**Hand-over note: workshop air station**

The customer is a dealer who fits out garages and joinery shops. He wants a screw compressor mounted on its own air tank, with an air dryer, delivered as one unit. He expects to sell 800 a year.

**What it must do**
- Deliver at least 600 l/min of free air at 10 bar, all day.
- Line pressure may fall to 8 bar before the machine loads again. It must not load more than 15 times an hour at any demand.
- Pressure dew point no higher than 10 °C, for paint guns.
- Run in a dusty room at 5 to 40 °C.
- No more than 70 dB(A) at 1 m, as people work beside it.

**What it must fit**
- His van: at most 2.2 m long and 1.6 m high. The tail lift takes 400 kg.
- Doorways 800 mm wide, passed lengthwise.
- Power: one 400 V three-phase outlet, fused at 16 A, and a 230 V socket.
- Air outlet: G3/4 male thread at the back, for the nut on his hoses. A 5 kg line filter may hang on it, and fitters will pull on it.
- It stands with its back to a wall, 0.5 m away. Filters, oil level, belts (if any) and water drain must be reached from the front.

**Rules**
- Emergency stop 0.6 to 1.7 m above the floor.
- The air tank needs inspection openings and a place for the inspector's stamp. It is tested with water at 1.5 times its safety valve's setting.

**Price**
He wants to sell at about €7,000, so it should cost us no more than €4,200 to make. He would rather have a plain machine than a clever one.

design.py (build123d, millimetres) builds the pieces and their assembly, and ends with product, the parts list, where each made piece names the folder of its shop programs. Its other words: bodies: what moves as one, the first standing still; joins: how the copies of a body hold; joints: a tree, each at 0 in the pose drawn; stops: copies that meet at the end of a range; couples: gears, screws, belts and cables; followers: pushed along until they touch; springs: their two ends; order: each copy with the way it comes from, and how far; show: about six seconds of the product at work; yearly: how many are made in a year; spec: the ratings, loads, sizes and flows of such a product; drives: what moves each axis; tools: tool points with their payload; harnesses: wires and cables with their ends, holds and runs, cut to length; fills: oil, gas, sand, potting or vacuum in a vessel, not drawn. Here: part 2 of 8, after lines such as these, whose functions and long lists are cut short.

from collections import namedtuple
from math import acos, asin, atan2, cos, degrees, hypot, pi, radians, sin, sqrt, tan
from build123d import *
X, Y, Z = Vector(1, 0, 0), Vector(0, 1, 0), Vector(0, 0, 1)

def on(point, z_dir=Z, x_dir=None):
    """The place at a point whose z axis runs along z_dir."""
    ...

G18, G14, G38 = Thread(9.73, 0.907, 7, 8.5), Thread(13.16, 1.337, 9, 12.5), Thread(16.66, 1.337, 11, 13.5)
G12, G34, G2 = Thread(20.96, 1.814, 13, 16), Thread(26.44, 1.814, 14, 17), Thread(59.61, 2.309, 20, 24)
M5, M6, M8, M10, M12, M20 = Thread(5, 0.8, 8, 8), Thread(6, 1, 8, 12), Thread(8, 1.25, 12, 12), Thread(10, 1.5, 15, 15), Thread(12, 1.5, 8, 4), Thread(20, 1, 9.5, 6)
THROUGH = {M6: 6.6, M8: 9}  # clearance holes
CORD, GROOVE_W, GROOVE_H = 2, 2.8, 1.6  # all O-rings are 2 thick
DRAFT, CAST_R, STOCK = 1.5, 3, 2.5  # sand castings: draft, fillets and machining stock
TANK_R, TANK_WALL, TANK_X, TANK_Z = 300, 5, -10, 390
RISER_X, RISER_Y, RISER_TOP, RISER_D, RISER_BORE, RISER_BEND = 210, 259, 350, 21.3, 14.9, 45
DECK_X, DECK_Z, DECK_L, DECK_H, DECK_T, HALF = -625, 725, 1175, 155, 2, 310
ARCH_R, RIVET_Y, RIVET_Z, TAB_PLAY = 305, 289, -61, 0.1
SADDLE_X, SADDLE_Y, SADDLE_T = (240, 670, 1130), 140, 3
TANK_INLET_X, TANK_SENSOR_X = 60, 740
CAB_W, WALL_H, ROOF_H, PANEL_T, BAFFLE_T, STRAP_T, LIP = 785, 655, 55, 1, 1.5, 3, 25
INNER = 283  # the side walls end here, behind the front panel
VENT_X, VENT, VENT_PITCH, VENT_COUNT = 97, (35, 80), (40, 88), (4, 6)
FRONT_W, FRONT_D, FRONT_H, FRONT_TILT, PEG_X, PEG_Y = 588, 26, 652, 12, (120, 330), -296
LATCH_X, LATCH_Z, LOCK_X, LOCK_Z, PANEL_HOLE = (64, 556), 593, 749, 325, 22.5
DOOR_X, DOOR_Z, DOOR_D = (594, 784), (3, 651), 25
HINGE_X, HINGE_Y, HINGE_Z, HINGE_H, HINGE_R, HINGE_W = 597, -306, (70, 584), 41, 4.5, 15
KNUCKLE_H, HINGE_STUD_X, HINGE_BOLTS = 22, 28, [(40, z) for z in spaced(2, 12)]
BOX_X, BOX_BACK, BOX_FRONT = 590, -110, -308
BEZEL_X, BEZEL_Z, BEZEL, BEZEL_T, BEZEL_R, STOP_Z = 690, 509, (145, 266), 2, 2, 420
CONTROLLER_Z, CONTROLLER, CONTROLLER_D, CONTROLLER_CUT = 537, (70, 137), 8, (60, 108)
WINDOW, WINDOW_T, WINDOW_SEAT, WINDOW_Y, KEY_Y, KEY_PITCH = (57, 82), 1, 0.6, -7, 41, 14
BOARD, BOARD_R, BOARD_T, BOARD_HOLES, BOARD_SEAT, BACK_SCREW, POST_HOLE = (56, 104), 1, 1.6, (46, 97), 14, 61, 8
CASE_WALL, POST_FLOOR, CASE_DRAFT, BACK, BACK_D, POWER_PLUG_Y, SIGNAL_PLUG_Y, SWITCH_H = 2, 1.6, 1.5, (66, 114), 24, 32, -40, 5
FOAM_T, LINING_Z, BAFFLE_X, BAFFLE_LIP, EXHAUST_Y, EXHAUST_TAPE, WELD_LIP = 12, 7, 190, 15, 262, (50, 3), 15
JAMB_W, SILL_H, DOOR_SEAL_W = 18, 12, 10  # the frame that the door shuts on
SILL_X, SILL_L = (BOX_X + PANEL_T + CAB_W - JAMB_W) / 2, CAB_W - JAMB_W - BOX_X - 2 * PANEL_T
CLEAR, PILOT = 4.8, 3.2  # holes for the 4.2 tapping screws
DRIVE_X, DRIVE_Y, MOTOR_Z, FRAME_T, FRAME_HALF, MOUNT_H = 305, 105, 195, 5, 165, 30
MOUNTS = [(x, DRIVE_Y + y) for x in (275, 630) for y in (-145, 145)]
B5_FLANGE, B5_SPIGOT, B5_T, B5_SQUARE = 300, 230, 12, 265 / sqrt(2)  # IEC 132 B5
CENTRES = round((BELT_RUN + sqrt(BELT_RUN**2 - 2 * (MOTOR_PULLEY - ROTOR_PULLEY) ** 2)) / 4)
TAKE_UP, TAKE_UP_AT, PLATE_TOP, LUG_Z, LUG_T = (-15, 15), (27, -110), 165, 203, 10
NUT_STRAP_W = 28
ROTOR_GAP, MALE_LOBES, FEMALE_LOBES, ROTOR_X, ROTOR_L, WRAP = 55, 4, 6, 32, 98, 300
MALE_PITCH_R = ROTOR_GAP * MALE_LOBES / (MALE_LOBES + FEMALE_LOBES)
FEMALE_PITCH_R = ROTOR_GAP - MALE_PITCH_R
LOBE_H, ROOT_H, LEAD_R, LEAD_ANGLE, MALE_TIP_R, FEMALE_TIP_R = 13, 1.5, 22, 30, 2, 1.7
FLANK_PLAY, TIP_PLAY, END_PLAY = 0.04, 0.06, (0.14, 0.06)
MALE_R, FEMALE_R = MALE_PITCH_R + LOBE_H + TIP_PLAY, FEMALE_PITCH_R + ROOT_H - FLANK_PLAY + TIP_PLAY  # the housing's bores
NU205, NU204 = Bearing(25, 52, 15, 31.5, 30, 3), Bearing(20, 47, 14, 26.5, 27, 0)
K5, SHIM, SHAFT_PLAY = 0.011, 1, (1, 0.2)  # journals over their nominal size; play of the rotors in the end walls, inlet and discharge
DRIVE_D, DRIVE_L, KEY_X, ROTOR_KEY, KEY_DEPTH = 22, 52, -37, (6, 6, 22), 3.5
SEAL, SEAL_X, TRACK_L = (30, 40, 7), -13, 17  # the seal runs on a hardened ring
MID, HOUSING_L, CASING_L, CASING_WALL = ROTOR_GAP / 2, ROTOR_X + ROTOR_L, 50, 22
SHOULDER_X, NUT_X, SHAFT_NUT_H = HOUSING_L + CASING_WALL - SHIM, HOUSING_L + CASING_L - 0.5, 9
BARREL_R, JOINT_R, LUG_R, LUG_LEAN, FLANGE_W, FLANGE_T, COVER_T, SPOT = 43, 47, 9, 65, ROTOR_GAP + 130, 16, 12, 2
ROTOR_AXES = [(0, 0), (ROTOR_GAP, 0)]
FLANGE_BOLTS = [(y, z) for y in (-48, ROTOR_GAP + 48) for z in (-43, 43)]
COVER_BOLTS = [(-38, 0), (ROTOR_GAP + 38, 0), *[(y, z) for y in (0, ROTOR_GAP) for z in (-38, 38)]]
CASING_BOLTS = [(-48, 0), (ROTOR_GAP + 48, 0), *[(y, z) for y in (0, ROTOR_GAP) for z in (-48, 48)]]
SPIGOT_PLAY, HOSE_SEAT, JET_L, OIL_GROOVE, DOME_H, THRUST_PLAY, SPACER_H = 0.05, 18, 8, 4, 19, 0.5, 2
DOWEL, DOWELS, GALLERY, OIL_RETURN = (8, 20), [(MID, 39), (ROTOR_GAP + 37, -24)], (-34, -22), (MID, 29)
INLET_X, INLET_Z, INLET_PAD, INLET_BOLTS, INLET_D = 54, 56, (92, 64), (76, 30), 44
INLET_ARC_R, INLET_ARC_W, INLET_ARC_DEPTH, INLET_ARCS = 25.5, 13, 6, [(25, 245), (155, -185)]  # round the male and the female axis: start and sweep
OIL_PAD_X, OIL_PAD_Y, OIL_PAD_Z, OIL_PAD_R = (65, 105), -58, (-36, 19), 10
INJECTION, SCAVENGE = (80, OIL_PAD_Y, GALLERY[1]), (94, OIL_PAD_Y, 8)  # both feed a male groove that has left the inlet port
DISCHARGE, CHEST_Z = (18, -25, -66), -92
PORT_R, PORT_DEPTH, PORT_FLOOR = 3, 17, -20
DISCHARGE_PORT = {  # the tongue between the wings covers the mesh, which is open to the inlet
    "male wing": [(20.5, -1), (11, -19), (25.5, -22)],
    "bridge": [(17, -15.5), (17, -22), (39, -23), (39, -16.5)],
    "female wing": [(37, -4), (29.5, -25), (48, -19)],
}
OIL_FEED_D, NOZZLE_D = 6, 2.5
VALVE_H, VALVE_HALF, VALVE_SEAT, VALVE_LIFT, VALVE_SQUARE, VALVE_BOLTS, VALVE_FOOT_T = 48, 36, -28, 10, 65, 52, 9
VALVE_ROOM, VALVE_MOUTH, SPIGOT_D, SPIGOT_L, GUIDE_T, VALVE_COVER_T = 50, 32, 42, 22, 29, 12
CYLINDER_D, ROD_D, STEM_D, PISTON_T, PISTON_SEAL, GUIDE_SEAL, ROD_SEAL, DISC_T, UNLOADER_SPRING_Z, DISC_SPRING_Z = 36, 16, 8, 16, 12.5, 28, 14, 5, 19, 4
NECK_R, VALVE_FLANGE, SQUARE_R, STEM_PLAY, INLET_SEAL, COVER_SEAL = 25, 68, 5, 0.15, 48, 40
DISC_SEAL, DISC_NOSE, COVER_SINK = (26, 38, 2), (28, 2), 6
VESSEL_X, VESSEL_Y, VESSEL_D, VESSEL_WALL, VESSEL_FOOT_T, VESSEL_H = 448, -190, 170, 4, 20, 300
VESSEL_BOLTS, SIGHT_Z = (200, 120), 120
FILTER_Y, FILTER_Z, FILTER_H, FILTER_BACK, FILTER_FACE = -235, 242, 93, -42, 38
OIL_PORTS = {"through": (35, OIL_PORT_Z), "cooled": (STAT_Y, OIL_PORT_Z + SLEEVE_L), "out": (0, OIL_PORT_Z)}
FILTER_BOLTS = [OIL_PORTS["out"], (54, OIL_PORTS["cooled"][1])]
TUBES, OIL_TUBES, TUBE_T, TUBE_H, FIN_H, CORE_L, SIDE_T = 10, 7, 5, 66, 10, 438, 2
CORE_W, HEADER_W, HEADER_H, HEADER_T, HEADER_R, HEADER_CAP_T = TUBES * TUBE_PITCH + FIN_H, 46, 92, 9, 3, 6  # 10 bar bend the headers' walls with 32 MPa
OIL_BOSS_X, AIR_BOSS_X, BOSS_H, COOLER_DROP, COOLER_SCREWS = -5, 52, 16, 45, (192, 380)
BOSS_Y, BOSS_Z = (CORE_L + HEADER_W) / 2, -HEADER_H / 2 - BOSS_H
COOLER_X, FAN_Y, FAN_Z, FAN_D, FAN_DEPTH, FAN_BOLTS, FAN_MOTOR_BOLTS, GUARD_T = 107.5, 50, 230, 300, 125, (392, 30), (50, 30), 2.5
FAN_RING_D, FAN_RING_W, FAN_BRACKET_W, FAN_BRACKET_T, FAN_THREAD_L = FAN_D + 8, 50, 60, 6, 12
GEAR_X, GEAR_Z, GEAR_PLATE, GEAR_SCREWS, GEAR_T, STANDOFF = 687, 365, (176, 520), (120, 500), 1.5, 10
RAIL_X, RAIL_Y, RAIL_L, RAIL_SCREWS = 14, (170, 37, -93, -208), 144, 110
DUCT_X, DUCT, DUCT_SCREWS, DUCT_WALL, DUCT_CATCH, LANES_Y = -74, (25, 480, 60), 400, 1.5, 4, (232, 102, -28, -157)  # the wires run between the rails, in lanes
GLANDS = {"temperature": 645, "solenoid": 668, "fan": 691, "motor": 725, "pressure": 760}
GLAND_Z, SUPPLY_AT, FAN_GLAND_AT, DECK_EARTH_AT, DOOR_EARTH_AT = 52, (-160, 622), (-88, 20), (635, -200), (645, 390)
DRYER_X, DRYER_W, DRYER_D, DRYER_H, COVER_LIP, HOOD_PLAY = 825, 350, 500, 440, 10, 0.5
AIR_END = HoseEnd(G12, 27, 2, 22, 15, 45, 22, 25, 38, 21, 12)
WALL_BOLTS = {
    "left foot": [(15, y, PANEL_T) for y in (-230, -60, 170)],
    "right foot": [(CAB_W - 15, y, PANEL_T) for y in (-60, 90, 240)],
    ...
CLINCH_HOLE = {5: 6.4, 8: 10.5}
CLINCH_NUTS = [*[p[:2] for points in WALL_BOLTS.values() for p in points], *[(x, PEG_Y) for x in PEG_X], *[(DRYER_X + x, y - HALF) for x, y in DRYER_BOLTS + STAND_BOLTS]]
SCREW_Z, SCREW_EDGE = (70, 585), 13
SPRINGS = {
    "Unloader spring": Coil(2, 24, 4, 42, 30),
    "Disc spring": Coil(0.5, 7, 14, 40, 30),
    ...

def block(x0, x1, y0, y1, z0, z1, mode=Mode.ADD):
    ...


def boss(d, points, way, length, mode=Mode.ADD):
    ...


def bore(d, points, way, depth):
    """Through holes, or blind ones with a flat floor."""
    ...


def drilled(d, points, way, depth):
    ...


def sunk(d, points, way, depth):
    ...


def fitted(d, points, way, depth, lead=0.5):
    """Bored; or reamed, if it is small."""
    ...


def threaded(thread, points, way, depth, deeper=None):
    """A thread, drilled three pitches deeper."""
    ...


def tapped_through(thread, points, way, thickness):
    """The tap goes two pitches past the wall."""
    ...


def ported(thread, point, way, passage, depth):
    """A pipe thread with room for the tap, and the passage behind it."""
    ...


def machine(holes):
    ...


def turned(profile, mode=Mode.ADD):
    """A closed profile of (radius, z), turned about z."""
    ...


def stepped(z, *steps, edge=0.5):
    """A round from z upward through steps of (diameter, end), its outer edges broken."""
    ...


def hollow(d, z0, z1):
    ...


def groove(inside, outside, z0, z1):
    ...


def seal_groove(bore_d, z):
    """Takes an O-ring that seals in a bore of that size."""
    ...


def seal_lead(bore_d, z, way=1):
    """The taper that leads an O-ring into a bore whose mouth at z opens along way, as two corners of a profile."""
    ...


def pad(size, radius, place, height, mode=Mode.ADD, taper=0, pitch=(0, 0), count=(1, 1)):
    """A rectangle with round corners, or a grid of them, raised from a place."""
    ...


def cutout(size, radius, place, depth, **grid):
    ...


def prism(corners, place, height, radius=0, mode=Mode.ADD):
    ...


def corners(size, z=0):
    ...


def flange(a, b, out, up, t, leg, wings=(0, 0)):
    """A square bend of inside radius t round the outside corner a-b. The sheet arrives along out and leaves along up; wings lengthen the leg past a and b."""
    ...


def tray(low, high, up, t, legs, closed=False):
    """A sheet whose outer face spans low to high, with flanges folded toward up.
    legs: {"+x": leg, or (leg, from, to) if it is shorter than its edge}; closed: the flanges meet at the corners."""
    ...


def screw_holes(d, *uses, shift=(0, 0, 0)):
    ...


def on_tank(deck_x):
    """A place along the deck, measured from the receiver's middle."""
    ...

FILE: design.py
# ======== Deck and cabinet

def make_deck():
    t, inset = DECK_T, 3 * DECK_T + TAB_PLAY
    with BuildPart() as p:
        tray((0, -HALF, 0), (DECK_L, HALF, 0), -Z, t, {"-x": DECK_H, "+x": DECK_H, "-y": (DECK_H, inset, DECK_L - inset), "+y": (DECK_H, inset, DECK_L - inset)})
        for x, out in ((t, -X), (DECK_L - t, X)):
            block(*sorted((x, x + out.X * t)), 0.5 - HALF, HALF - 0.5, -DECK_H, -2 * t)
            for side in (-1, 1):  # corner tabs, riveted behind the end walls
                tab = x - out.X * TAB_PLAY
                flange((tab, side * HALF, -4 * t), (tab, side * HALF, -DECK_H), out, Y * -side, t, 36)
        bore(2 * ARCH_R, [(0, 0, TANK_Z - DECK_Z)], X, DECK_L)
        bore(4.2, [(0, y, RIVET_Z) for y in (-RIVET_Y, RIVET_Y)], X, DECK_L)
        with BuildSketch():
            with Locations((916, 201), (1094, 203), (1146, 275)):  # slots for other dryers
                SlotOverall(16, 10)
            with Locations((1127, 293)):
                Circle(4)
            with Locations((TANK_INLET_X, 0), (TANK_SENSOR_X, 0), (RISER_X - on_tank(0), RISER_Y)):
                Circle(17)
            with Locations(*[(x, y) for x in SADDLE_X for y in (-SADDLE_Y, SADDLE_Y)]):
                Circle(5)
            with Locations(*MOUNTS, *[(VESSEL_X + x, VESSEL_Y + y) for x, y, _ in corners(VESSEL_BOLTS)]):
                Circle(CLINCH_HOLE[8] / 2)
            with Locations(*CLINCH_NUTS):
                Circle(CLINCH_HOLE[5] / 2)
            with Locations(DECK_EARTH_AT):
                Circle(3)
        extrude(amount=-t, mode=Mode.SUBTRACT)
        screw_holes(8, "coil foot", "fan foot", shift=(DRYER_X, -HALF, 0))
    return p.part


def make_left_panel():
    with BuildPart() as p:
        tray((0, -INNER, 0), (0, HALF, WALL_H), X, PANEL_T, {"-y": 45, "-z": (LIP, 2 - INNER, INNER), "+z": (22, 2 - INNER, INNER)})
        bore(5.5, WALL_BOLTS["left foot"], -Z, PANEL_T)
        screw_holes(CLEAR, "rear left")
        bore(CLEAR, [(0, SCREW_EDGE - INNER, z) for z in SCREW_Z], X, PANEL_T)  # the front edge is punched like the rear one
        screw_holes(PILOT, "cooler left")
    return p.part


def make_right_panel():
    with BuildPart() as p:
        tray((CAB_W, -INNER, 0), (CAB_W, HALF, WALL_H), -X, PANEL_T, {"-y": JAMB_W, "-z": (LIP, BOX_BACK + 2, INNER), "+z": (LIP, BOX_BACK + 2, INNER)})
        bore(5.5, WALL_BOLTS["right foot"], -Z, PANEL_T)
        screw_holes(CLEAR, "rear right", "box side", "roof right")
        bore(25.5, [(CAB_W, *SUPPLY_AT)], -X, PANEL_T)
    return p.part


def make_rear_panel():
    with BuildPart() as p:
        tray((PANEL_T, HALF, 0), (CAB_W - PANEL_T, HALF, WALL_H), -Y, PANEL_T, dict.fromkeys(("-x", "+x", "-z", "+z"), LIP), closed=True)
        cutout((60, 8), 0, on((655, HALF, 330), -Y), PANEL_T, pitch=(68, 13), count=(3, 36))  # cooling air inlet
        screw_holes(PILOT, "rear left", "rear right")
    return p.part


def make_roof():
    t, top = PANEL_T, WALL_H + ROOF_H
    with BuildPart() as p:
        tray((0, -HALF, top), (CAB_W, HALF, top), -Z, t, {**dict.fromkeys(("-x", "+x"), ROOF_H - 2 * t), "-y": ROOF_H, "+y": ROOF_H}, closed=True)
        block(0, t, 1 - CORE_L / 2, CORE_L / 2 - 1, WALL_H, WALL_H + 2 * t)
        for side in (-1, 1):  # lips that rest on the side walls, with room for the cooler's flange between the left ones
            flange((0, side * CORE_L / 2, WALL_H), (0, side * (HALF - 2 * t), WALL_H), -Z, X, t, LIP)
        flange((CAB_W, 2 * t - HALF, WALL_H), (CAB_W, HALF - 2 * t, WALL_H), -Z, -X, t, LIP)
        cutout(VENT, 2, on((VENT_X, 0, top), -Z), t, pitch=VENT_PITCH, count=VENT_COUNT)
        screw_holes(PILOT, "roof right")
    return p.part


def make_exhaust_wall():
    """Spot-welded under the roof, it carries the baffle's plane on upward. Its feet stand beside the cooler's flange and take the roof's screws."""
    t, half = PANEL_T, HALF - 3 * PANEL_T
    with BuildPart() as p:
        tray((BAFFLE_X, -half, WALL_H + 3 * t), (BAFFLE_X, half, WALL_H + ROOF_H - t), X, t, {"+z": WELD_LIP})
        for side in (-1, 1):
            near, far = sorted((side * (CORE_L / 2 + 5), side * half))
            block(BAFFLE_X, BAFFLE_X + t, near, far, WALL_H + 2 * t, WALL_H + 3 * t)
            flange((BAFFLE_X, near, WALL_H), (BAFFLE_X, far, WALL_H), -Z, X, t, LIP)
        screw_holes(PILOT, "roof left")
    return p.part


def make_exhaust_end():
    """Spot-welded under the roof, over a header of the cooler: it shuts the vents off from the plenum and its fan. Origin under the roof, in its middle."""
    half, drop = BAFFLE_X / 2 - 2, ROOF_H - PANEL_T + COOLER_DROP - HEADER_H / 2 - 1
    with BuildPart() as p:
        tray((-half, 0, -drop), (half, 0, 0), Y, PANEL_T, {"+z": WELD_LIP})
        cutout((2 * LIP, 12), 0, on((0, 0, -drop), Y), PANEL_T, pitch=(2 * half, 0), count=(2, 1))  # room for the roof's lip, either way round
    return p.part


def make_exhaust_lining():
    """Foam tape round the inside of the duct under the vents."""
    (height, t), size = EXHAUST_TAPE, (BAFFLE_X - PANEL_T, 2 * EXHAUST_Y)
    place = Pos((BAFFLE_X + PANEL_T) / 2, 0, WALL_H + ROOF_H - 2 * PANEL_T - height)
    with BuildPart() as p:
        pad(size, t + 1, place, height)
        cutout([s - 2 * t for s in size], 1, place, height)
    return p.part


def make_front_panel():
    with BuildPart() as p:
        tray((0, -HALF, 0), (FRONT_W, -HALF, FRONT_H), Y, PANEL_T, dict.fromkeys(("-x", "+x", "-z", "+z"), FRONT_D), closed=True)
        bore(PANEL_HOLE, [(x, -HALF, LATCH_Z) for x in LATCH_X], Y, PANEL_T)
        bore(35, [(VESSEL_X, -HALF, SIGHT_Z)], Y, PANEL_T)  # shows the oil level
        bore(11, [(x, PEG_Y, 0) for x in PEG_X], Z, PANEL_T)
    return p.part


def controller_openings(middle, depth):
    """What the controller and the 22 mm stop button need, in the door and in the bezel."""
    centre = Vector(middle) + Z * (CONTROLLER_Z - BEZEL_Z)
    cutout(CONTROLLER_CUT, BEZEL_R, on(centre, Y), depth)
    bore(POST_HOLE, [centre + Z * z for z in (-BACK_SCREW, BACK_SCREW)], Y, depth)
    bore(PANEL_HOLE, [Vector(middle) + Z * (STOP_Z - BEZEL_Z)], Y, depth)


def make_door():
    with BuildPart() as p:
        tray((DOOR_X[0], -HALF, DOOR_Z[0]), (DOOR_X[1], -HALF, DOOR_Z[1]), Y, PANEL_T, dict.fromkeys(("-x", "+x", "-z", "+z"), DOOR_D), closed=True)
        for z in HINGE_Z:
            block(DOOR_X[0], HINGE_X + HINGE_W + 0.5, -HALF, DOOR_D - HALF, z - HINGE_H / 2 - 0.5, z + HINGE_H / 2 + 0.5, Mode.SUBTRACT)
        bore(4, [(HINGE_X + HINGE_STUD_X, -HALF, z) for z in HINGE_Z], Y, PANEL_T)  # flush studs
        bore(4, [(DOOR_EARTH_AT[0], -HALF, DOOR_EARTH_AT[1])], Y, PANEL_T)  # earth stud
        bore(PANEL_HOLE, [(LOCK_X, -HALF, LOCK_Z)], Y, PANEL_T)
        controller_openings((BEZEL_X, -HALF, BEZEL_Z), PANEL_T)
    return p.part


def make_bezel():
    with BuildPart() as p:
        pad(BEZEL, BEZEL_R, on((0, 0, 0), Y), BEZEL_T)
        controller_openings((0, 0, 0), BEZEL_T)
    return p.part


def make_baffle():
    """Parts the machine room from the exhaust plenum; carries fan, filter head and one side of the cooler."""
    with BuildPart() as p:
        tray((BAFFLE_X, -INNER, 0), (BAFFLE_X, INNER, WALL_H), X, BAFFLE_T, {"-y": BAFFLE_LIP, "+y": BAFFLE_LIP, "-z": LIP, "+z": LIP}, closed=True)
        bore(FAN_RING_D, [(BAFFLE_X, FAN_Y, FAN_Z)], X, BAFFLE_T)
        bore(6.6, [(BAFFLE_X, FAN_Y + y, FAN_Z + z) for y, z, _ in corners(FAN_BOLTS)], X, BAFFLE_T)
        bore(9, [(BAFFLE_X, FILTER_Y + y, FILTER_Z + z) for y, z in FILTER_BOLTS], X, BAFFLE_T)
        bore(30, [(BAFFLE_X, FILTER_Y + y, FILTER_Z + z) for y, z in (OIL_PORTS["through"], OIL_PORTS["cooled"])], X, BAFFLE_T)
        cutout((32, 48), 15, on((BAFFLE_X, -BOSS_Y, WALL_H - COOLER_DROP + BOSS_Z - AIR_END.stand - 8), X), BAFFLE_T)
        bore(5.5, WALL_BOLTS["baffle foot"], -Z, BAFFLE_T)
        bore(12.5, [(BAFFLE_X, *FAN_GLAND_AT)], X, BAFFLE_T)
        screw_holes(PILOT, "cooler right")
        screw_holes(CLEAR, "roof left")
    return p.part


def make_electrical_box():
    with BuildPart() as p:
        tray((BOX_X, BOX_BACK, 0), (CAB_W - PANEL_T, BOX_BACK, WALL_H), -Y, PANEL_T, {"-x": BOX_BACK - BOX_FRONT, "+x": LIP, "-z": 15, "+z": INNER + BOX_BACK - 3 * PANEL_T})
        flange((BOX_X, 3 - INNER, 0), (BOX_X, BOX_BACK - 18, 0), -Z, X, PANEL_T, LIP)
        bore(5.5, [(BOX_X, HINGE_Y + y, z + dz) for z in HINGE_Z for y, dz in HINGE_BOLTS], X, PANEL_T)
        bore(7.1, [(GEAR_X + x, BOX_BACK, GEAR_Z + z) for x, z, _ in corners(GEAR_SCREWS)], -Y, PANEL_T)
        for cable, x in GLANDS.items():
            bore(25.5 if cable == "motor" else 12.5, [(x, BOX_BACK, GLAND_Z)], -Y, PANEL_T)
        bore(5.5, WALL_BOLTS["box foot"], -Z, PANEL_T)
        screw_holes(PILOT, "box side", "interlock")
    return p.part


def make_panel_stop():
    """Spot-welded to the electrical box; the right latch grips behind it."""
    with BuildPart() as p:
        tray((BOX_X - 15, -INNER, 5), (BOX_X, -INNER, WALL_H - 5), Y, PANEL_T, {"+x": 11})
    return p.part


def make_door_sill():
    """An angle, spot-welded to the deck; turned over, it is the lintel under the box's top. Origin in the middle of its heel."""
    with BuildPart() as p:
        tray((-SILL_L / 2, -WELD_LIP, 0), (SILL_L / 2, 0, 0), Z, PANEL_T, {"+y": SILL_H})
    return p.part


# Sound foam: width, height and holes
LININGS = {
    "Left lining": (550, 560, []),
    "Right lining": (240, 595, []),
    "Rear lining": (515, 645, []),
    "Front lining": (FRONT_W - 8, FRONT_H - 4 - LINING_Z, [(x - 4, z - LINING_Z, d) for x, z, d in ((VESSEL_X, SIGHT_Z, 40), *[(x, LATCH_Z, 38) for x in LATCH_X])]),
    "Roof lining": (535, 2 * INNER, []),
}


def make_lining(width, height, holes):
    """Self-adhesive sound foam."""
    with BuildPart() as p:
        block(0, width, 0, height, 0, FOAM_T)
        for x, y, d in holes:
            bore(d, [(x, y, 0)], Z, FOAM_T)
    return p.part


def make_mounting_plate():
    """Origin in the middle of its front face."""
    with BuildPart() as p:
        pad(GEAR_PLATE, 3, Pos(0, 0, -GEAR_T), GEAR_T)
        bore(5.5, corners(GEAR_SCREWS), -Z, GEAR_T)
        bore(PILOT, [(RAIL_X + s * RAIL_SCREWS / 2, y, 0) for y in RAIL_Y for s in (-1, 1)], -Z, GEAR_T)
        bore(PILOT, [(DUCT_X, s * DUCT_SCREWS / 2, 0) for s in (-1, 1)], -Z, GEAR_T)
    return p.part


# ======== Controller: origin in the middle of its face, z inward, y down

def case(size, rim, depth):
    """A moulded shell, from its rim to its floor."""
    for inset, mode in ((0, Mode.ADD), (CASE_WALL, Mode.SUBTRACT)):
        with BuildPart() as shell:
            pad([s - 2 * inset for s in size], 4 - inset, rim, depth - inset, taper=CASE_DRAFT)
            fillet(shell.faces().sort_by(Axis(rim))[-1].edges(), 2.8 - inset)
        add(shell.part, mode=mode)


def round_roots(p, z):
    """Rounds the inside corners of a moulding, up to this height."""
    fillet([edge for edge in p.edges() if edge.bounding_box().max.Z < z + 0.01 and edge.is_interior], CASE_WALL / 4)


def make_controller_front():
    posts = [*corners(BOARD_HOLES, BOARD_SEAT), *[(0, y, CONTROLLER_D + BEZEL_T + PANEL_T - 0.2) for y in (-BACK_SCREW, BACK_SCREW)]]
    rib = (CONTROLLER[0] - CASE_WALL - BOARD_HOLES[0]) / 2
    with BuildPart() as p:
        case(CONTROLLER, on((0, 0, CONTROLLER_D), -Z), CONTROLLER_D)
        pad((rib, 1.3), 0, Pos(0, 0, CASE_WALL), 4, taper=0.6, pitch=(BOARD_HOLES[0] + rib, BOARD_HOLES[1]), count=(2, 2))
        for x, y, top in posts:  # cored into the wall, so that they leave no sink
            with Locations((x, y, top)):
                Cone(2.6, 2.45, top - CASE_WALL, align=(Align.CENTER, Align.CENTER, Align.MAX))
                Cone(1.05, 1.2, top - POST_FLOOR, align=(Align.CENTER, Align.CENTER, Align.MAX), mode=Mode.SUBTRACT)
        cutout([s + 1.2 for s in WINDOW], 2.6, Pos(0, WINDOW_Y, 0), WINDOW_SEAT, taper=CASE_DRAFT)
        round_roots(p, CONTROLLER_D)
        cutout([s - 6 for s in WINDOW], 2, Pos(0, WINDOW_Y, 0), CASE_WALL)
        cutout((9.6, 7.6), 1.5, Pos(0, KEY_Y, 0), CASE_WALL, pitch=(KEY_PITCH, 0), count=(4, 1))
    return p.part


def make_controller_back():
    """Origin in the middle of its rim."""
    ear = BACK_SCREW + 6 - (BACK[1] - CASE_WALL) / 2
    with BuildPart() as p:
        case(BACK, Pos(), BACK_D)
        pad((14, ear), 1, Pos(), CASE_WALL, taper=CASE_DRAFT, pitch=(0, 2 * BACK_SCREW + 12 - ear), count=(1, 2))
        round_roots(p, CASE_WALL)
        bore(3.3, [(0, y, 0) for y in (-BACK_SCREW, BACK_SCREW)], Z, CASE_WALL)
        for size, y in (((46, 20), POWER_PLUG_Y), ((29, 16), SIGNAL_PLUG_Y)):
            cutout(size, 2, Pos(0, y, BACK_D - CASE_WALL), CASE_WALL)
    return p.part


def make_controller_window():
    with BuildPart() as p:
        pad(WINDOW, 2, Pos(), WINDOW_T)
    return p.part


def make_keypad():
    """Origin on the face that lies inside the controller's front."""
    room = BOARD_SEAT - CASE_WALL
    with BuildPart() as p:
        pad((4 * KEY_PITCH + 2, 8.6), 1, Pos(), 1.2)
        pad((9, 7), 1.5, on((0, 0, 0), -Z), 3.5, taper=1, pitch=(KEY_PITCH, 0), count=(4, 1))
        pad((2.5, 8), 0.5, Pos(), room, taper=1, pitch=(KEY_PITCH, 0), count=(3, 1))  # ribs that stand on the board
        with GridLocations(KEY_PITCH, 0, 4, 1):  # plungers over the tact switches
            Cone(2.2, 2, room - SWITCH_H - 0.2, align=(Align.CENTER, Align.CENTER, Align.MIN))
    return p.part


def make_controller_board():
    with BuildPart() as p:
        pad(BOARD, BOARD_R, Pos(), BOARD_T)
        bore(3.2, corners(BOARD_HOLES), Z, BOARD_T)
    return p.part


# ======== Drive frame: origin on the motor's axis, in the upright's face

SOLE_TOP = MOUNT_H + FRAME_T - MOTOR_Z


def make_sole():
    with BuildPart() as p:
        pad((395, 2 * FRAME_HALF + 14), 10, Pos(147.5, 0, SOLE_TOP - FRAME_T), FRAME_T)
        half = [(-1, 125), (25, 125), (50, 100), (285, 100)]  # the motor's plate and flange sink into its wide end as the belts are tightened
        prism([*half, *[(x, -y) for x, y in half[::-1]]], Pos(0, 0, SOLE_TOP - FRAME_T), FRAME_T, 6, Mode.SUBTRACT)
        bore(9, [(x - DRIVE_X, y - DRIVE_Y, SOLE_TOP) for x, y in MOUNTS], -Z, FRAME_T)
    return p.part


def make_upright():
    t, shoulder, top, cheek = FRAME_T, 235, CENTRES + 58, 270
    travel, middle = TAKE_UP[1] - TAKE_UP[0], sum(TAKE_UP) / 2
    with BuildPart() as p:
        tray((-t, -FRAME_HALF, SOLE_TOP), (-t, FRAME_HALF, shoulder), X, t, {"-y": cheek, "+y": cheek})
        prism([(30, shoulder), (cheek, SOLE_TOP + 25), (cheek, shoulder)], on((0, FRAME_HALF, 0), -Y), 2 * FRAME_HALF, mode=Mode.SUBTRACT)
        prism([(-150, shoulder), (150, shoulder), (ROTOR_GAP + 65, top), (-65, top)], on((-t, 0, 0), X), t)
        with BuildSketch(Plane.YZ):
            with Locations((0, middle)):
                SlotOverall(130 + travel, 130, rotation=90)
                with GridLocations(B5_SQUARE, B5_SQUARE, 2, 2):
                    SlotOverall(12 + travel, 12.6, rotation=90)
            with Locations((MID, CENTRES)):
                SlotCenterToCenter(ROTOR_GAP, 94)
            with Locations(*[(y, CENTRES + z) for y, z in FLANGE_BOLTS]):
                Circle(5.5)
            with Locations((-95, shoulder + 20), (115, shoulder - 20)):  # for a sling
                Circle(12)
        extrude(amount=-t, mode=Mode.SUBTRACT)
    return p.part


def make_take_up_lug():
    """Origin under the screw's head."""
    with BuildPart() as p:
        block(-TAKE_UP_AT[0], 18, -25, 25, -LUG_T, 0)
        fillet(p.edges().filter_by(Axis.Z).group_by(Axis.X)[-1], 8)
        Hole(5.25)
    return p.part


def make_motor_plate():
    """Takes the motor's IEC 132 B5 flange and hangs on the take-up screw."""
    half = B5_FLANGE / 2
    with BuildPart() as p:
        tray((0, -half, -half), (0, half, PLATE_TOP), X, FRAME_T, {"+z": (45, -half, -half + 80)})
        fillet(p.edges().filter_by(Axis.X).group_by(Axis.Z)[0], 60)
        bore(B5_SPIGOT + 0.4, [(0, 0, 0)], X, FRAME_T)
        bore(13, [(0, y, z) for y, z, _ in corners((B5_SQUARE, B5_SQUARE))], X, FRAME_T)
        bore(12.5, [(*TAKE_UP_AT, PLATE_TOP)], -Z, FRAME_T)
    return p.part


def make_nut_strap():
    """Lies behind the motor's flange and carries two weld nuts, so that the bolts are slackened from the pulley's side alone. Origin on the motor's axis."""
    with BuildPart() as p:
        with BuildSketch():
            with BuildLine(mode=Mode.PRIVATE):
                arc = CenterArc((0, 0), B5_SQUARE / sqrt(2), -45, 90)
            SlotArc(arc, NUT_STRAP_W)
        extrude(amount=STRAP_T)
        bore(15, corners((B5_SQUARE, B5_SQUARE))[2:], Z, STRAP_T)
    return p.part


# ======== Screw element. Its joints are sealed with anaerobic flange sealant.

def male_tip(rolled):
    """The centre of the male's tip radius, seen from the pitch point, when the pitch circles have rolled so far."""
    return (X * (MALE_PITCH_R + LOBE_H - MALE_TIP_R)).rotate(Axis.Z, -degrees(rolled / MALE_PITCH_R)) - X * MALE_PITCH_R


def female_tip(rolled):
    return X * FEMALE_PITCH_R - (X * (FEMALE_PITCH_R + ROOT_H - FEMALE_TIP_R)).rotate(Axis.Z, degrees(rolled / FEMALE_PITCH_R))


def tips_meet():
    """How far the male's and the female's tip have rolled where they touch each other, next to the housing's cusp."""
    low, high = 0, MALE_PITCH_R
    while high - low > 1e-9:
        rolled = (low + high) / 2
        tip = male_tip(rolled)
        arm = X * FEMALE_PITCH_R - tip - tip.normalized() * (MALE_TIP_R + FEMALE_TIP_R)
        low, high = (rolled, high) if arm.length < FEMALE_PITCH_R + ROOT_H - FEMALE_TIP_R else (low, rolled)
    return rolled, FEMALE_PITCH_R * atan2(arm.Y, arm.X)


def rotor_section(pitch_r, lobes, side):
    """An asymmetric profile. The leading flanks roll on one rack: a wide arc and a straight. On the trailing side each rotor's tip traces the other's flank,
    which carries the sealing line out to the cusp and leaves a blow hole of 2.2 mm2. side: 1 for the male, -1 for the female, which has all the play."""
    play, step, (male_meets, female_meets) = FLANK_PLAY * (side < 0), 2 * pi * pitch_r / lobes, tips_meet()
    sunk_by, lean, trail = LEAD_R - LOBE_H, radians(LEAD_ANGLE), male_meets - female_meets
    lead = (LEAD_R + ROOT_H - sunk_by * sin(lean)) / cos(lean)

    def traced(rolled, tip, radius):
        return rolled, tip.length + radius, atan2(tip.X, tip.Y)

    def rack_arc(angle):
        return sunk_by / tan(angle), LEAD_R - sunk_by / sin(angle), angle

    def rack_straight(run):
        return lead - run / cos(lean), run - ROOT_H, lean

    def contact(rolled, reach, angle):
        """The point that lies reach from the pitch point, at that angle to the rack, when the rack has rolled so far."""
        along, out = (reach + play) * cos(angle), pitch_r + side * (reach + play) * sin(angle)
        turn = rolled / pitch_r + atan2(along, out)
        return Vector(side * cos(turn), sin(turn)) * hypot(along, out)

    stretches = [  # of one lobe, each from 0 to 1
        lambda u: traced(trail + female_meets * u**3, female_tip(female_meets * u**3), -FEMALE_TIP_R),
        lambda u: traced(male_meets * (1 - u), male_tip(male_meets * (1 - u)), MALE_TIP_R),
        lambda u: rack_arc(pi / 2 - (pi / 2 - lean) * u),
        lambda u: rack_straight((rack_arc(lean)[1] + ROOT_H) * (1 - u)),
        lambda u: (lead, -ROOT_H, lean + (pi / 2 - lean) * u),
        lambda u: (lead + (step + trail - lead) * u, -ROOT_H, pi / 2),
    ]
    with BuildSketch() as section:
        with BuildLine():
            for stretch in stretches:
                fine = Wire.make_polygon([contact(*stretch(k / 200)) for k in (0, *range(10, 201))], close=False)
                points = [fine @ (k / 24) for k in range(25)]
                for k in range(lobes):
                    Spline([point.rotate(Axis.Z, 360 * k / lobes) for point in points])
        make_face()
    return section.face()


def rotor_body(pitch_r, lobes, side, bearing):
    """The lobes, left-handed on the male; the inlet journal's shoulder; and the discharge journal for NU204, QJ204 and the KMK4 nut."""
    start, end = ROTOR_X + END_PLAY[0], HOUSING_L - END_PLAY[1]
    section = Pos(0, 0, start) * rotor_section(pitch_r, lobes, side)
    add(Solid.extrude_linear_with_rotation(section, (0, 0, start), (0, 0, end - start), -side * WRAP * MALE_LOBES / lobes))
    boss(bearing.shoulder, [(0, 0, bearing.x + bearing.width)], Z, start - bearing.x - bearing.width)
    shoulder, nut, seat = SHOULDER_X, NUT_X, (NU204.bore + K5) / 2
    turned([(0, end), (NU204.shoulder / 2, end), (NU204.shoulder / 2, shoulder), (seat, shoulder), (seat, nut - 2), (9.2, nut - 2), (9.2, nut), (10, nut), (10, nut + M20.stud - 1), (9, nut + M20.stud), (0, nut + M20.stud)])


def make_male_rotor():
    with BuildPart() as p:
        rotor_body(MALE_PITCH_R, MALE_LOBES, 1, NU205)
        drive, seat, track, shoulder = DRIVE_D / 2, (NU205.bore + K5) / 2, NU205.x - TRACK_L, NU205.x + NU205.width
        turned([(0, -DRIVE_L), (drive - 1, -DRIVE_L), (drive, 1 - DRIVE_L), (drive, track - 6), (seat, track), (seat, shoulder), (0, shoulder)])
        with BuildSketch(Plane.YZ.offset(drive - KEY_DEPTH)):
            with Locations((0, KEY_X)):
                SlotOverall(ROTOR_KEY[2], ROTOR_KEY[0], rotation=90)
        extrude(amount=KEY_DEPTH, mode=Mode.SUBTRACT)
    return p.part


def make_female_rotor():
    with BuildPart() as p:
        rotor_body(FEMALE_PITCH_R, FEMALE_LOBES, -1, NU204)
        seat = (NU204.bore + K5) / 2
        turned([(0, -1.5), (seat - 0.5, -1.5), (seat, 0), (seat, NU204.width), (0, NU204.width)])
    return p.part


def at_x(x, points):
    return [(x, y, z) for y, z in points]

def twin(radius, lugs=(), swells=(), chest=(), waisted=False):
    """The outline round both rotors, in y and z. Lugs stand out from it; swells, each a place and a radius, run into it on tangents."""
    with BuildSketch(mode=Mode.PRIVATE) as outline:
        with Locations(ROTOR_AXES if waisted else [(MID, 0)]):
            Circle(radius) if waisted else SlotCenterToCenter(ROTOR_GAP, 2 * radius)
        for place, r in [*[(place, LUG_R) for place in lugs], *swells]:
            tip, axis = Vector(place), Vector(ROTOR_GAP * (place[0] > MID), 0)
            lean = LUG_LEAN if place in lugs else degrees(acos((radius - r) / (tip - axis).length))
            left, right = ((tip - axis).normalized().rotate(Axis.Z, side * lean) for side in (1, -1))
            foot = r + (tip - axis).length * cos(radians(lean))
            with Locations(tip):
                Circle(r)
            Polygon(axis, axis + right * foot, tip + right * r, tip + left * r, axis + left * foot, align=None)
        if chest:
            Polygon(*chest, align=None)
        rim = outline.wire().order_edges()
        kinks = [outline.vertices().sort_by_distance(a @ 1)[0] for a, b in zip(rim, rim[1:] + rim[:1]) if (a % 1).get_angle(b % 0) > 5]
        if kinks:
            fillet(kinks, 15 if waisted else 6)
    return outline.face()


def joint_face(chest=()):
    """Where housing, casing and cover meet; the lugs take screws, dowel and oil gallery."""
    return twin(JOINT_R, CASING_BOLTS, [(DOWELS[1], LUG_R), (GALLERY, LUG_R + 3)], chest)


def wall(outline, x0, x1):
    """A cast wall across x, which thins by the draft above and below the parting at z = 0. x0 and x1 hold at its top and bottom."""
    box = outline.bounding_box()
    high = max(box.max.Y, -box.min.Y) + 1
    swell = high * tan(radians(DRAFT))
    with BuildPart(mode=Mode.PRIVATE) as p:
        extrude(Plane.YZ.offset(x0 - 5) * outline, x1 - x0 + 10, dir=X)
        prism([(x0 - swell, 0), (x0, -high), (x1, -high), (x1 + swell, 0), (x1, high), (x0, high)], on((0, box.max.X + 1, 0), -Y), box.size.X + 2, mode=Mode.INTERSECT)
    return p.part


def lozenge(size, radius, centre=(0, 0)):
    """A rectangle whose sides lean in by the draft from its middle line."""
    (w, h), swell = (s / 2 for s in size), size[1] / 2 * tan(radians(DRAFT))
    with BuildSketch(mode=Mode.PRIVATE) as outline:
        with Locations(centre):
            Polygon((-w - swell, 0), (-w, -h), (w, -h), (w + swell, 0), (w, h), (-w, h), align=None)
        fillet(outline.vertices().filter_by(lambda v: abs(v.Y - centre[1]) > 1), radius)
    return outline.face()


def disc(d, centre):
    return Pos(*centre) * Face(Wire.make_circle(d / 2))


def blend(p, piece):
    """Adds a boss, pad or wall to a casting, with a fillet where they meet."""
    before = p.part
    add(piece)
    fillet([edge for edge in new_edges(before, piece, combined=p.part) if edge.is_interior], CAST_R)


def face_off(point, way):
    split(bisect_by=Plane(point, z_dir=way), keep=Keep.BOTTOM)


def rotor_housing_casting():
    """Parted through both rotor axes; solid, with its stock."""
    (low, high), top, across = OIL_PAD_Z, INLET_Z + STOCK, Rot(0, 0, 90)
    with BuildPart() as p:
        extrude(Plane.YZ * twin(BARREL_R, swells=[(GALLERY, LUG_R - 1)], waisted=True), HOUSING_L, dir=X)
        with BuildSketch(mode=Mode.PRIVATE) as oil_pad:
            Polygon(*[(-x - side * abs(z) * tan(radians(DRAFT)), z) for x, side in zip(OIL_PAD_X, (1, -1)) for z in (low, 0, high)[::side]], align=None)
            fillet(oil_pad.vertices().filter_by(lambda v: abs(v.Y) > 1), OIL_PAD_R)
        blend(p, across * wall(oil_pad.face(), OIL_PAD_Y - STOCK, -8))
        with BuildSketch(mode=Mode.PRIVATE) as inlet_pad:
            RectangleRounded(INLET_PAD[0] + 2, INLET_PAD[1] + 2, 8)
        blend(p, Pos(INLET_X, MID, 20) * Solid.extrude_taper(inlet_pad.face(), Z * (top - 20), DRAFT))
        blend(p, wall(lozenge((FLANGE_W, 2 * top), 15, (MID, 0)), -STOCK, FLANGE_T - 1))
        blend(p, wall(joint_face(), HOUSING_L - FLANGE_T + 1, HOUSING_L + STOCK))
    return p.part


def inlet_chamber():
    """Left by the core: the mouth over the cusp, and the port in the end wall of both bores."""
    with BuildPart() as p:
        with BuildSketch(Plane.YZ.offset(ROTOR_X - INLET_ARC_DEPTH)):
            for centre, (start, sweep) in zip(ROTOR_AXES, INLET_ARCS):
                with BuildLine(mode=Mode.PRIVATE):
                    arc = CenterArc(centre, INLET_ARC_R, start, sweep)
                SlotArc(arc, INLET_ARC_W)
        extrude(amount=2 * INLET_ARC_DEPTH)
        fillet(p.edges().group_by(Axis.X)[0], 2.5)
        boss(INLET_D, [(INLET_X, MID, 16)], Z, INLET_Z)
    return p.part


def bearing_seat(bearing, y):
    depth = bearing.x + bearing.width
    return [*sunk(bearing.outside - 8, [(0, y, 0)], X, depth + 2), *sunk(bearing.shoulder + SHAFT_PLAY[0], [(0, y, 0)], X, ROTOR_X + 1), *fitted(bearing.outside, [(0, y, 0)], X, depth)]


# The gallery feeds both bearing ends through their jets; both drain to the inlet
HOUSING_GALLERIES = [*drilled(5, at_x(HOUSING_L, [GALLERY]), -X, HOUSING_L), *drilled(5, at_x(HOUSING_L, [OIL_RETURN]), -X, HOUSING_L - INLET_X - INLET_D / 2 + 2)]
HOUSING_HOLES = [
    *fitted(2 * MALE_R, [(HOUSING_L, 0, 0)], -X, ROTOR_L, 0),
    *fitted(2 * FEMALE_R, [(HOUSING_L, ROTOR_GAP, 0)], -X, ROTOR_L, 0),
    *bearing_seat(NU205, 0),
    *bearing_seat(NU204, ROTOR_GAP),
    *ported(G38, INJECTION, Y, OIL_FEED_D, GALLERY[0] - INJECTION[1]),  # opens into the gallery at the vessel's pressure
    *drilled(NOZZLE_D, [INJECTION], Y, 34),  # the nozzle lies behind the gallery and passes 9 l/min
    *ported(G18, SCAVENGE, Y, 4, 26),
    *threaded(M6, at_x(0, [GALLERY]), X, JET_L),
    *threaded(M6, at_x(HOUSING_L, [GALLERY]), -X, JET_L),
    *drilled(4, [(NU205.x + NU205.width, -18, -7)], X, 10),
    *tapped_through(M10, at_x(0, FLANGE_BOLTS), X, FLANGE_T),
    *tapped_through(M8, at_x(HOUSING_L, CASING_BOLTS), -X, FLANGE_T + 1),
    *fitted(DOWEL[0], at_x(HOUSING_L, DOWELS), -X, DOWEL[1] / 2),
    *threaded(M6, at_x(0, COVER_BOLTS), X, 10),
    *threaded(M6, [(INLET_X + x, MID + y, z) for x, y, z in corners(INLET_BOLTS, INLET_Z)], -Z, M6.port + 1),
]


def make_rotor_housing():
    with BuildPart() as p:
        add(rotor_housing_casting())
        add(inlet_chamber(), mode=Mode.SUBTRACT)
        face_off((0, 0, 0), -X)
        face_off((HOUSING_L, 0, 0), X)
        block(0, HOUSING_L - FLANGE_T - 6, -80, 130, INLET_Z, INLET_Z + 10, Mode.SUBTRACT)
        block(OIL_PAD_X[0] - 5, OIL_PAD_X[1] + 5, OIL_PAD_Y - 10, OIL_PAD_Y, OIL_PAD_Z[0] - 5, OIL_PAD_Z[1] + 5, Mode.SUBTRACT)
        machine(HOUSING_HOLES + HOUSING_GALLERIES)
    return p.part


def drafted(outline, x0, x1, taper=DRAFT):
    """A casting's body that narrows from x0 to x1."""
    body = Solid.extrude(Plane.YZ.offset(x0) * outline, X * (x1 - x0))
    return body.draft(body.faces().filter_by(Axis.X, reverse=True), Plane((x0, 0, 0), z_dir=X * (x1 - x0)), taper)


def discharge_casing_casting():
    """Drawn from the sand along x, with both bearing seats rough; origin on the male rotor's axis, in the face that closes the rotor bores."""
    side, bottom = DISCHARGE[1] - STOCK - 1, CHEST_Z - STOCK - 1
    with BuildPart() as p:
        add(drafted(joint_face([(side, -25), (side, bottom), (MID + 20, bottom), (ROTOR_GAP + 2, -25)]), -STOCK, CASING_L + STOCK))
        for centre in ROTOR_AXES:
            add(drafted(disc(NU204.outside - 2 * STOCK, centre), CASING_L + STOCK, CASING_WALL + STOCK, 2 * DRAFT), mode=Mode.SUBTRACT)
        fillet([edge for edge in p.edges().filter_by(GeomType.CIRCLE) if abs(edge.center().X - CASING_WALL - STOCK) < 0.01], CAST_R)
    return p.part


CASING_HOLES = [
    *drilled(THROUGH[M8], at_x(CASING_L, CASING_BOLTS), -X, CASING_L + 1),
    *drilled(5, at_x(0, [GALLERY, OIL_RETURN]), X, CASING_L / 2),
    *drilled(5, at_x(CASING_L, [GALLERY, OIL_RETURN]), -X, CASING_L / 2),
    *sunk(NU204.outside - 8, at_x(CASING_L, ROTOR_AXES), -X, CASING_L - CASING_WALL + 2),
    *fitted(NU204.shoulder + SHAFT_PLAY[1], at_x(CASING_L, ROTOR_AXES), -X, CASING_L + 1, 0),
    *fitted(NU204.outside, at_x(CASING_L, ROTOR_AXES), -X, CASING_L - CASING_WALL, 0),  # for NU204
    *fitted(NU204.outside + THRUST_PLAY, at_x(CASING_L, ROTOR_AXES), -X, NU204.width),  # QJ204 floats, and takes the thrust alone
    *fitted(DOWEL[0] + 0.03, at_x(CASING_L, DOWELS), -X, CASING_L + 1, 0),
    *ported(G12, (DISCHARGE[0], MID, CHEST_Z), Z, 18, PORT_FLOOR - CHEST_Z),
    *ported(G34, DISCHARGE, Y, 19, MID - DISCHARGE[1]),
]


def make_discharge_casing():
    with BuildPart() as p:
        add(discharge_casing_casting())
        face_off((0, 0, 0), -X)
        face_off((CASING_L, 0, 0), X)
        face_off((0, 0, CHEST_Z), -Z)
        block(0, CASING_L, DISCHARGE[1] - 10, DISCHARGE[1], CHEST_Z, DISCHARGE[2] + HOSE_SEAT, Mode.SUBTRACT)
        for outline in DISCHARGE_PORT.values():
            prism(outline, on((0, 0, 0), X), PORT_DEPTH, PORT_R, Mode.SUBTRACT)
        machine(CASING_HOLES)
    return p.part


# Oil grooves in the covers' joint faces: from, to, depth
BEARING_COVER_GROOVES = [(GALLERY, (-13, -8.5), 3), ((13, -12), (ROTOR_GAP - 13, -12), 3), (OIL_RETURN, (ROTOR_GAP - 12, 12), 3)]
SEAL_COVER_GROOVES = [(GALLERY, (-16, -10.5), 1.5), ((18, 0), (ROTOR_GAP - 16, 0), 2)]


def oil_grooves(grooves, way):
    for a, b, depth in grooves:
        with BuildSketch(Plane.YZ.offset(way.X * depth)) as slot:
            SlotCenterPoint(((a[0] + b[0]) / 2, (a[1] + b[1]) / 2), b, OIL_GROOVE)
        extrude(slot.sketch, depth + 5, dir=-way, mode=Mode.SUBTRACT)


def bearing_cover_casting():
    """A flange with a dome over both shaft nuts; origin on the male rotor's axis, in the joint face."""
    with BuildPart() as p:
        add(drafted(offset(joint_face(), -1, mode=Mode.PRIVATE).face(), COVER_T + SPOT, -STOCK))
        blend(p, drafted(twin(30), 5, DOME_H, 10))
        fillet(p.edges().group_by(Axis.X)[-1], CAST_R)
        for centre in ROTOR_AXES:
            add(drafted(disc(39, centre), -STOCK, COVER_T, 2 * DRAFT), mode=Mode.SUBTRACT)
        fillet([edge for edge in p.edges() if abs(edge.center().X - COVER_T) < 0.01 and edge.geom_type == GeomType.CIRCLE], CAST_R)
    return p.part


BEARING_COVER_HOLES = [
    *drilled(THROUGH[M8], at_x(0, CASING_BOLTS), X, COVER_T + SPOT + 1),
    *sunk(NU204.outside, at_x(0, ROTOR_AXES), X, SPACER_H),  # for the spacers, which are ground to hold the outer rings without play
    *sunk(2 * LUG_R, at_x(COVER_T + SPOT, CASING_BOLTS), -X, SPOT),
    *threaded(M5, [(DOME_H, MID, 0)], -X, M5.port),
]


def make_bearing_cover():
    with BuildPart() as p:
        add(bearing_cover_casting())
        face_off((0, 0, 0), -X)
        oil_grooves(BEARING_COVER_GROOVES, X)
        machine(BEARING_COVER_HOLES)
    return p.part


def seal_cover_casting():
    """Parted in the joint face's stock, with the spigot on one side and the seal's boss on the other."""
    with BuildPart() as p:
        add(drafted(twin(46), STOCK, -COVER_T - SPOT))
        blend(p, drafted(disc(54, (0, 0)), -5, SEAL_X - 5, 2 * DRAFT))
        blend(p, drafted(disc(NU205.outside + 2 * STOCK, (0, 0)), 0, NU205.x + STOCK + 1, 2 * DRAFT))
    return p.part


SEAL_COVER_HOLES = [
    *drilled(THROUGH[M6], at_x(0, COVER_BOLTS), -X, COVER_T + SPOT + 1),
    *sunk(NU205.outside - 8, [(NU205.x, 0, 0)], -X, NU205.x + 3),
    *sunk(NU204.outside - 8, [(0, ROTOR_GAP, 0)], -X, 3),
    *sunk(SEAL[0] + 2, [(-3, 0, 0)], -X, 3 - SEAL_X),
    *fitted(SEAL[1], [(-3, 0, 0)], -X, -3 - SEAL_X, 1),
    *sunk(11.5, at_x(-COVER_T - SPOT, COVER_BOLTS), X, SPOT),
]


def make_seal_cover():
    with BuildPart() as p:
        add(seal_cover_casting())
        face_off((0, 0, 0), X)
        boss(NU205.outside - SPIGOT_PLAY, [(0, 0, 0)], X, NU205.x)  # centres the seal and holds the outer ring
        oil_grooves(SEAL_COVER_GROOVES, -X)
        machine(SEAL_COVER_HOLES)
    return p.part


# ======== Inlet valve. Its round pieces have z along the valve's axis, from the middle of the body.

def inlet_body_casting():
    """Parted at x = 0; solid, with its stock. Origin in the middle of its foot."""
    end, shoulder, back, foot = -VALVE_HALF - SPIGOT_L - STOCK, -VALVE_HALF - STOCK, VALVE_HALF - 10, VALVE_FOOT_T + 2.5
    spigot, barrel, top = VALVE_H + SPIGOT_D / 2 + STOCK, VALVE_H + VALVE_ROOM / 2 + 5, VALVE_H + VALVE_FLANGE / 2
    long, wide, flange = INLET_PAD[0] / 2, INLET_PAD[1] / 2 - 1, VALVE_FLANGE / 2
    with BuildPart(mode=Mode.PRIVATE) as body:
        with BuildSketch(Plane.YZ) as half:
            Polygon((end, VALVE_H), (end + 1, spigot), (shoulder - 1, spigot), (shoulder, barrel), (back + 5, barrel), (back + 5, VALVE_H), align=None)
            fillet(half.vertices().sort_by_distance((shoulder, spigot, 0))[0], CAST_R)
        revolve(axis=Axis((0, 0, VALVE_H), Y))
        with BuildSketch(Plane.XY.offset(5), mode=Mode.PRIVATE) as neck:
            Circle(NECK_R)
            Rectangle(2 * NECK_R, back + 5, align=(Align.CENTER, Align.MIN))
        blend(body, extrude(neck.sketch, VALVE_H - 5, mode=Mode.PRIVATE))
    with BuildPart() as p:
        with BuildSketch(mode=Mode.PRIVATE) as angle:
            Polygon((-wide, -STOCK - 1), (VALVE_HALF + STOCK + 1, -STOCK - 1), (VALVE_HALF + STOCK + 1, top + 1), (back - 1, top + 1), (back - 1, foot), (-wide, foot), align=None)
            fillet(angle.vertices().sort_by_distance((back, foot, 0))[0], 5)
        add([drafted(angle.face(), 0, side * long) for side in (-1, 1)])
        with BuildSketch(Plane.XZ) as front:
            Polygon((0, -10), (long, -10), (long, foot + 6), (flange, foot + 18), (flange, top + 5), (0, top + 5), align=None)
            mirror(about=Plane.YZ)
            fillet(front.vertices().filter_by(lambda v: 0 < v.Y < top), 6)
        extrude(amount=2 * VALVE_HALF, both=True, mode=Mode.INTERSECT)
        fillet([p.edges().sort_by_distance(corner)[0] for side in (-1, 1) for corner in ((side * flange, back + 5, top + 5), (side * long, -wide - 5, 5))], 6)
        blend(p, body.part)
    return p.part


def inlet_passage():
    """Left by the core: the mouth, the valve's room with its stock, and the way down to the rotors."""
    with BuildPart() as p:
        boss(VALVE_ROOM - 2 * STOCK, [(0, VALVE_SEAT + STOCK, VALVE_H)], Y, VALVE_HALF - VALVE_SEAT + 10)
        fillet(p.edges().sort_by(Axis.Y)[0], CAST_R)
        boss(VALVE_MOUTH, [(0, -VALVE_HALF - SPIGOT_L - 10, VALVE_H)], Y, 60)
        boss(INLET_D - 4, [(0, 0, -10)], Z, VALVE_H + 10)
    return p.part


INLET_BODY_HOLES = [
    *drilled(THROUGH[M6], corners(INLET_BOLTS), Z, VALVE_FOOT_T + 4),
    *sunk(11.5, corners(INLET_BOLTS, VALVE_FOOT_T + 3), -Z, 3),
    *fitted(VALVE_ROOM, [(0, VALVE_HALF, VALVE_H)], -Y, VALVE_HALF - VALVE_SEAT, 1),
    *threaded(M6, [(x, VALVE_HALF, VALVE_H + z) for x, z, _ in corners((VALVE_BOLTS, VALVE_BOLTS))], -Y, 14, 2),
]


def make_inlet_body():
    with BuildPart() as p:
        add(inlet_body_casting())
        add(inlet_passage(), mode=Mode.SUBTRACT)
        face_off((0, 0, 0), -Z)
        face_off((0, VALVE_HALF, 0), Y)
        block(-40, 40, -VALVE_HALF - SPIGOT_L - 10, -VALVE_HALF, VALVE_H - 32, VALVE_H + 32, Mode.SUBTRACT)
        boss(SPIGOT_D, [(0, -VALVE_HALF, VALVE_H)], -Y, SPIGOT_L)  # for the air filter's neck
        bore(VALVE_MOUTH, [(0, -VALVE_HALF, VALVE_H)], -Y, SPIGOT_L)
        groove(INLET_SEAL, INLET_SEAL + 2 * GROOVE_W, 0, GROOVE_H)
        machine(INLET_BODY_HOLES)
    return p.part


GUIDE_BACK = VALVE_HALF + GUIDE_T
BLOW_DOWN = (0, -VALVE_SQUARE / 2, GUIDE_BACK - VALVE_LIFT + 2)
GUIDE_HOLES = [
    *drilled(THROUGH[M6], corners((VALVE_BOLTS, VALVE_BOLTS), GUIDE_BACK), -Z, GUIDE_T + 1),
    *drilled(2.5, [(0, VALVE_SQUARE / 2, VALVE_HALF + 3)], -Y, 16),  # vents the spring's room to the open
    *ported(G18, BLOW_DOWN, Y, 2.5, 16),
]


def make_unloader_guide():
    """The unloader's cylinder; the piston's skirt uncovers the blow-down hole at the end of its stroke."""
    with BuildPart() as p:
        stepped(-2, (22, UNLOADER_SPRING_Z - 6), (VALVE_ROOM - 0.1, GUIDE_BACK))
        pad((VALVE_SQUARE, VALVE_SQUARE), SQUARE_R, Pos(0, 0, VALVE_HALF), GUIDE_T)
        seal_groove(VALVE_ROOM, GUIDE_SEAL)
        turned([(0, -2), (ROD_D / 2, -2), *seal_lead(ROD_D, UNLOADER_SPRING_Z), (CYLINDER_D / 2, UNLOADER_SPRING_Z), *seal_lead(CYLINDER_D, GUIDE_BACK), (0, GUIDE_BACK)], Mode.SUBTRACT)
        machine(GUIDE_HOLES)
    return p.part


UNLOADER_COVER_HOLES = [
    *drilled(THROUGH[M6], corners((VALVE_BOLTS, VALVE_BOLTS)), Z, VALVE_COVER_T + 2),
    *sunk(24, [(0, 0, 0)], Z, GROOVE_H),  # lets the pilot air over the piston
    *sunk(10.5, corners((VALVE_BOLTS, VALVE_BOLTS), VALVE_COVER_T), -Z, COVER_SINK),  # the heads lie flush, so that the solenoid valve turns over them
    *tapped_through(G18, [(0, 0, VALVE_COVER_T)], -Z, VALVE_COVER_T),
]


def make_unloader_cover():
    with BuildPart() as p:
        pad((VALVE_SQUARE, VALVE_SQUARE), SQUARE_R, Pos(), VALVE_COVER_T)
        groove(COVER_SEAL, COVER_SEAL + 2 * GROOVE_W, 0, GROOVE_H)
        machine(UNLOADER_COVER_HOLES)
    return p.part


def make_unloader_piston():
    """From 1.4 bar of pilot air it holds the disc shut and blows the vessel down, at idle and after a stop."""
    nose = VALVE_SEAT + DISC_T + VALVE_LIFT
    with BuildPart() as p:
        stepped(nose, (ROD_D - 0.05, GUIDE_BACK - PISTON_T), (CYLINDER_D - 0.08, GUIDE_BACK))
        seal_groove(CYLINDER_D, GUIDE_BACK - PISTON_SEAL)
        seal_groove(ROD_D, ROD_SEAL)
        hollow(STEM_D, nose, DISC_SPRING_Z + SPRINGS["Disc spring"].fitted)
    return p.part
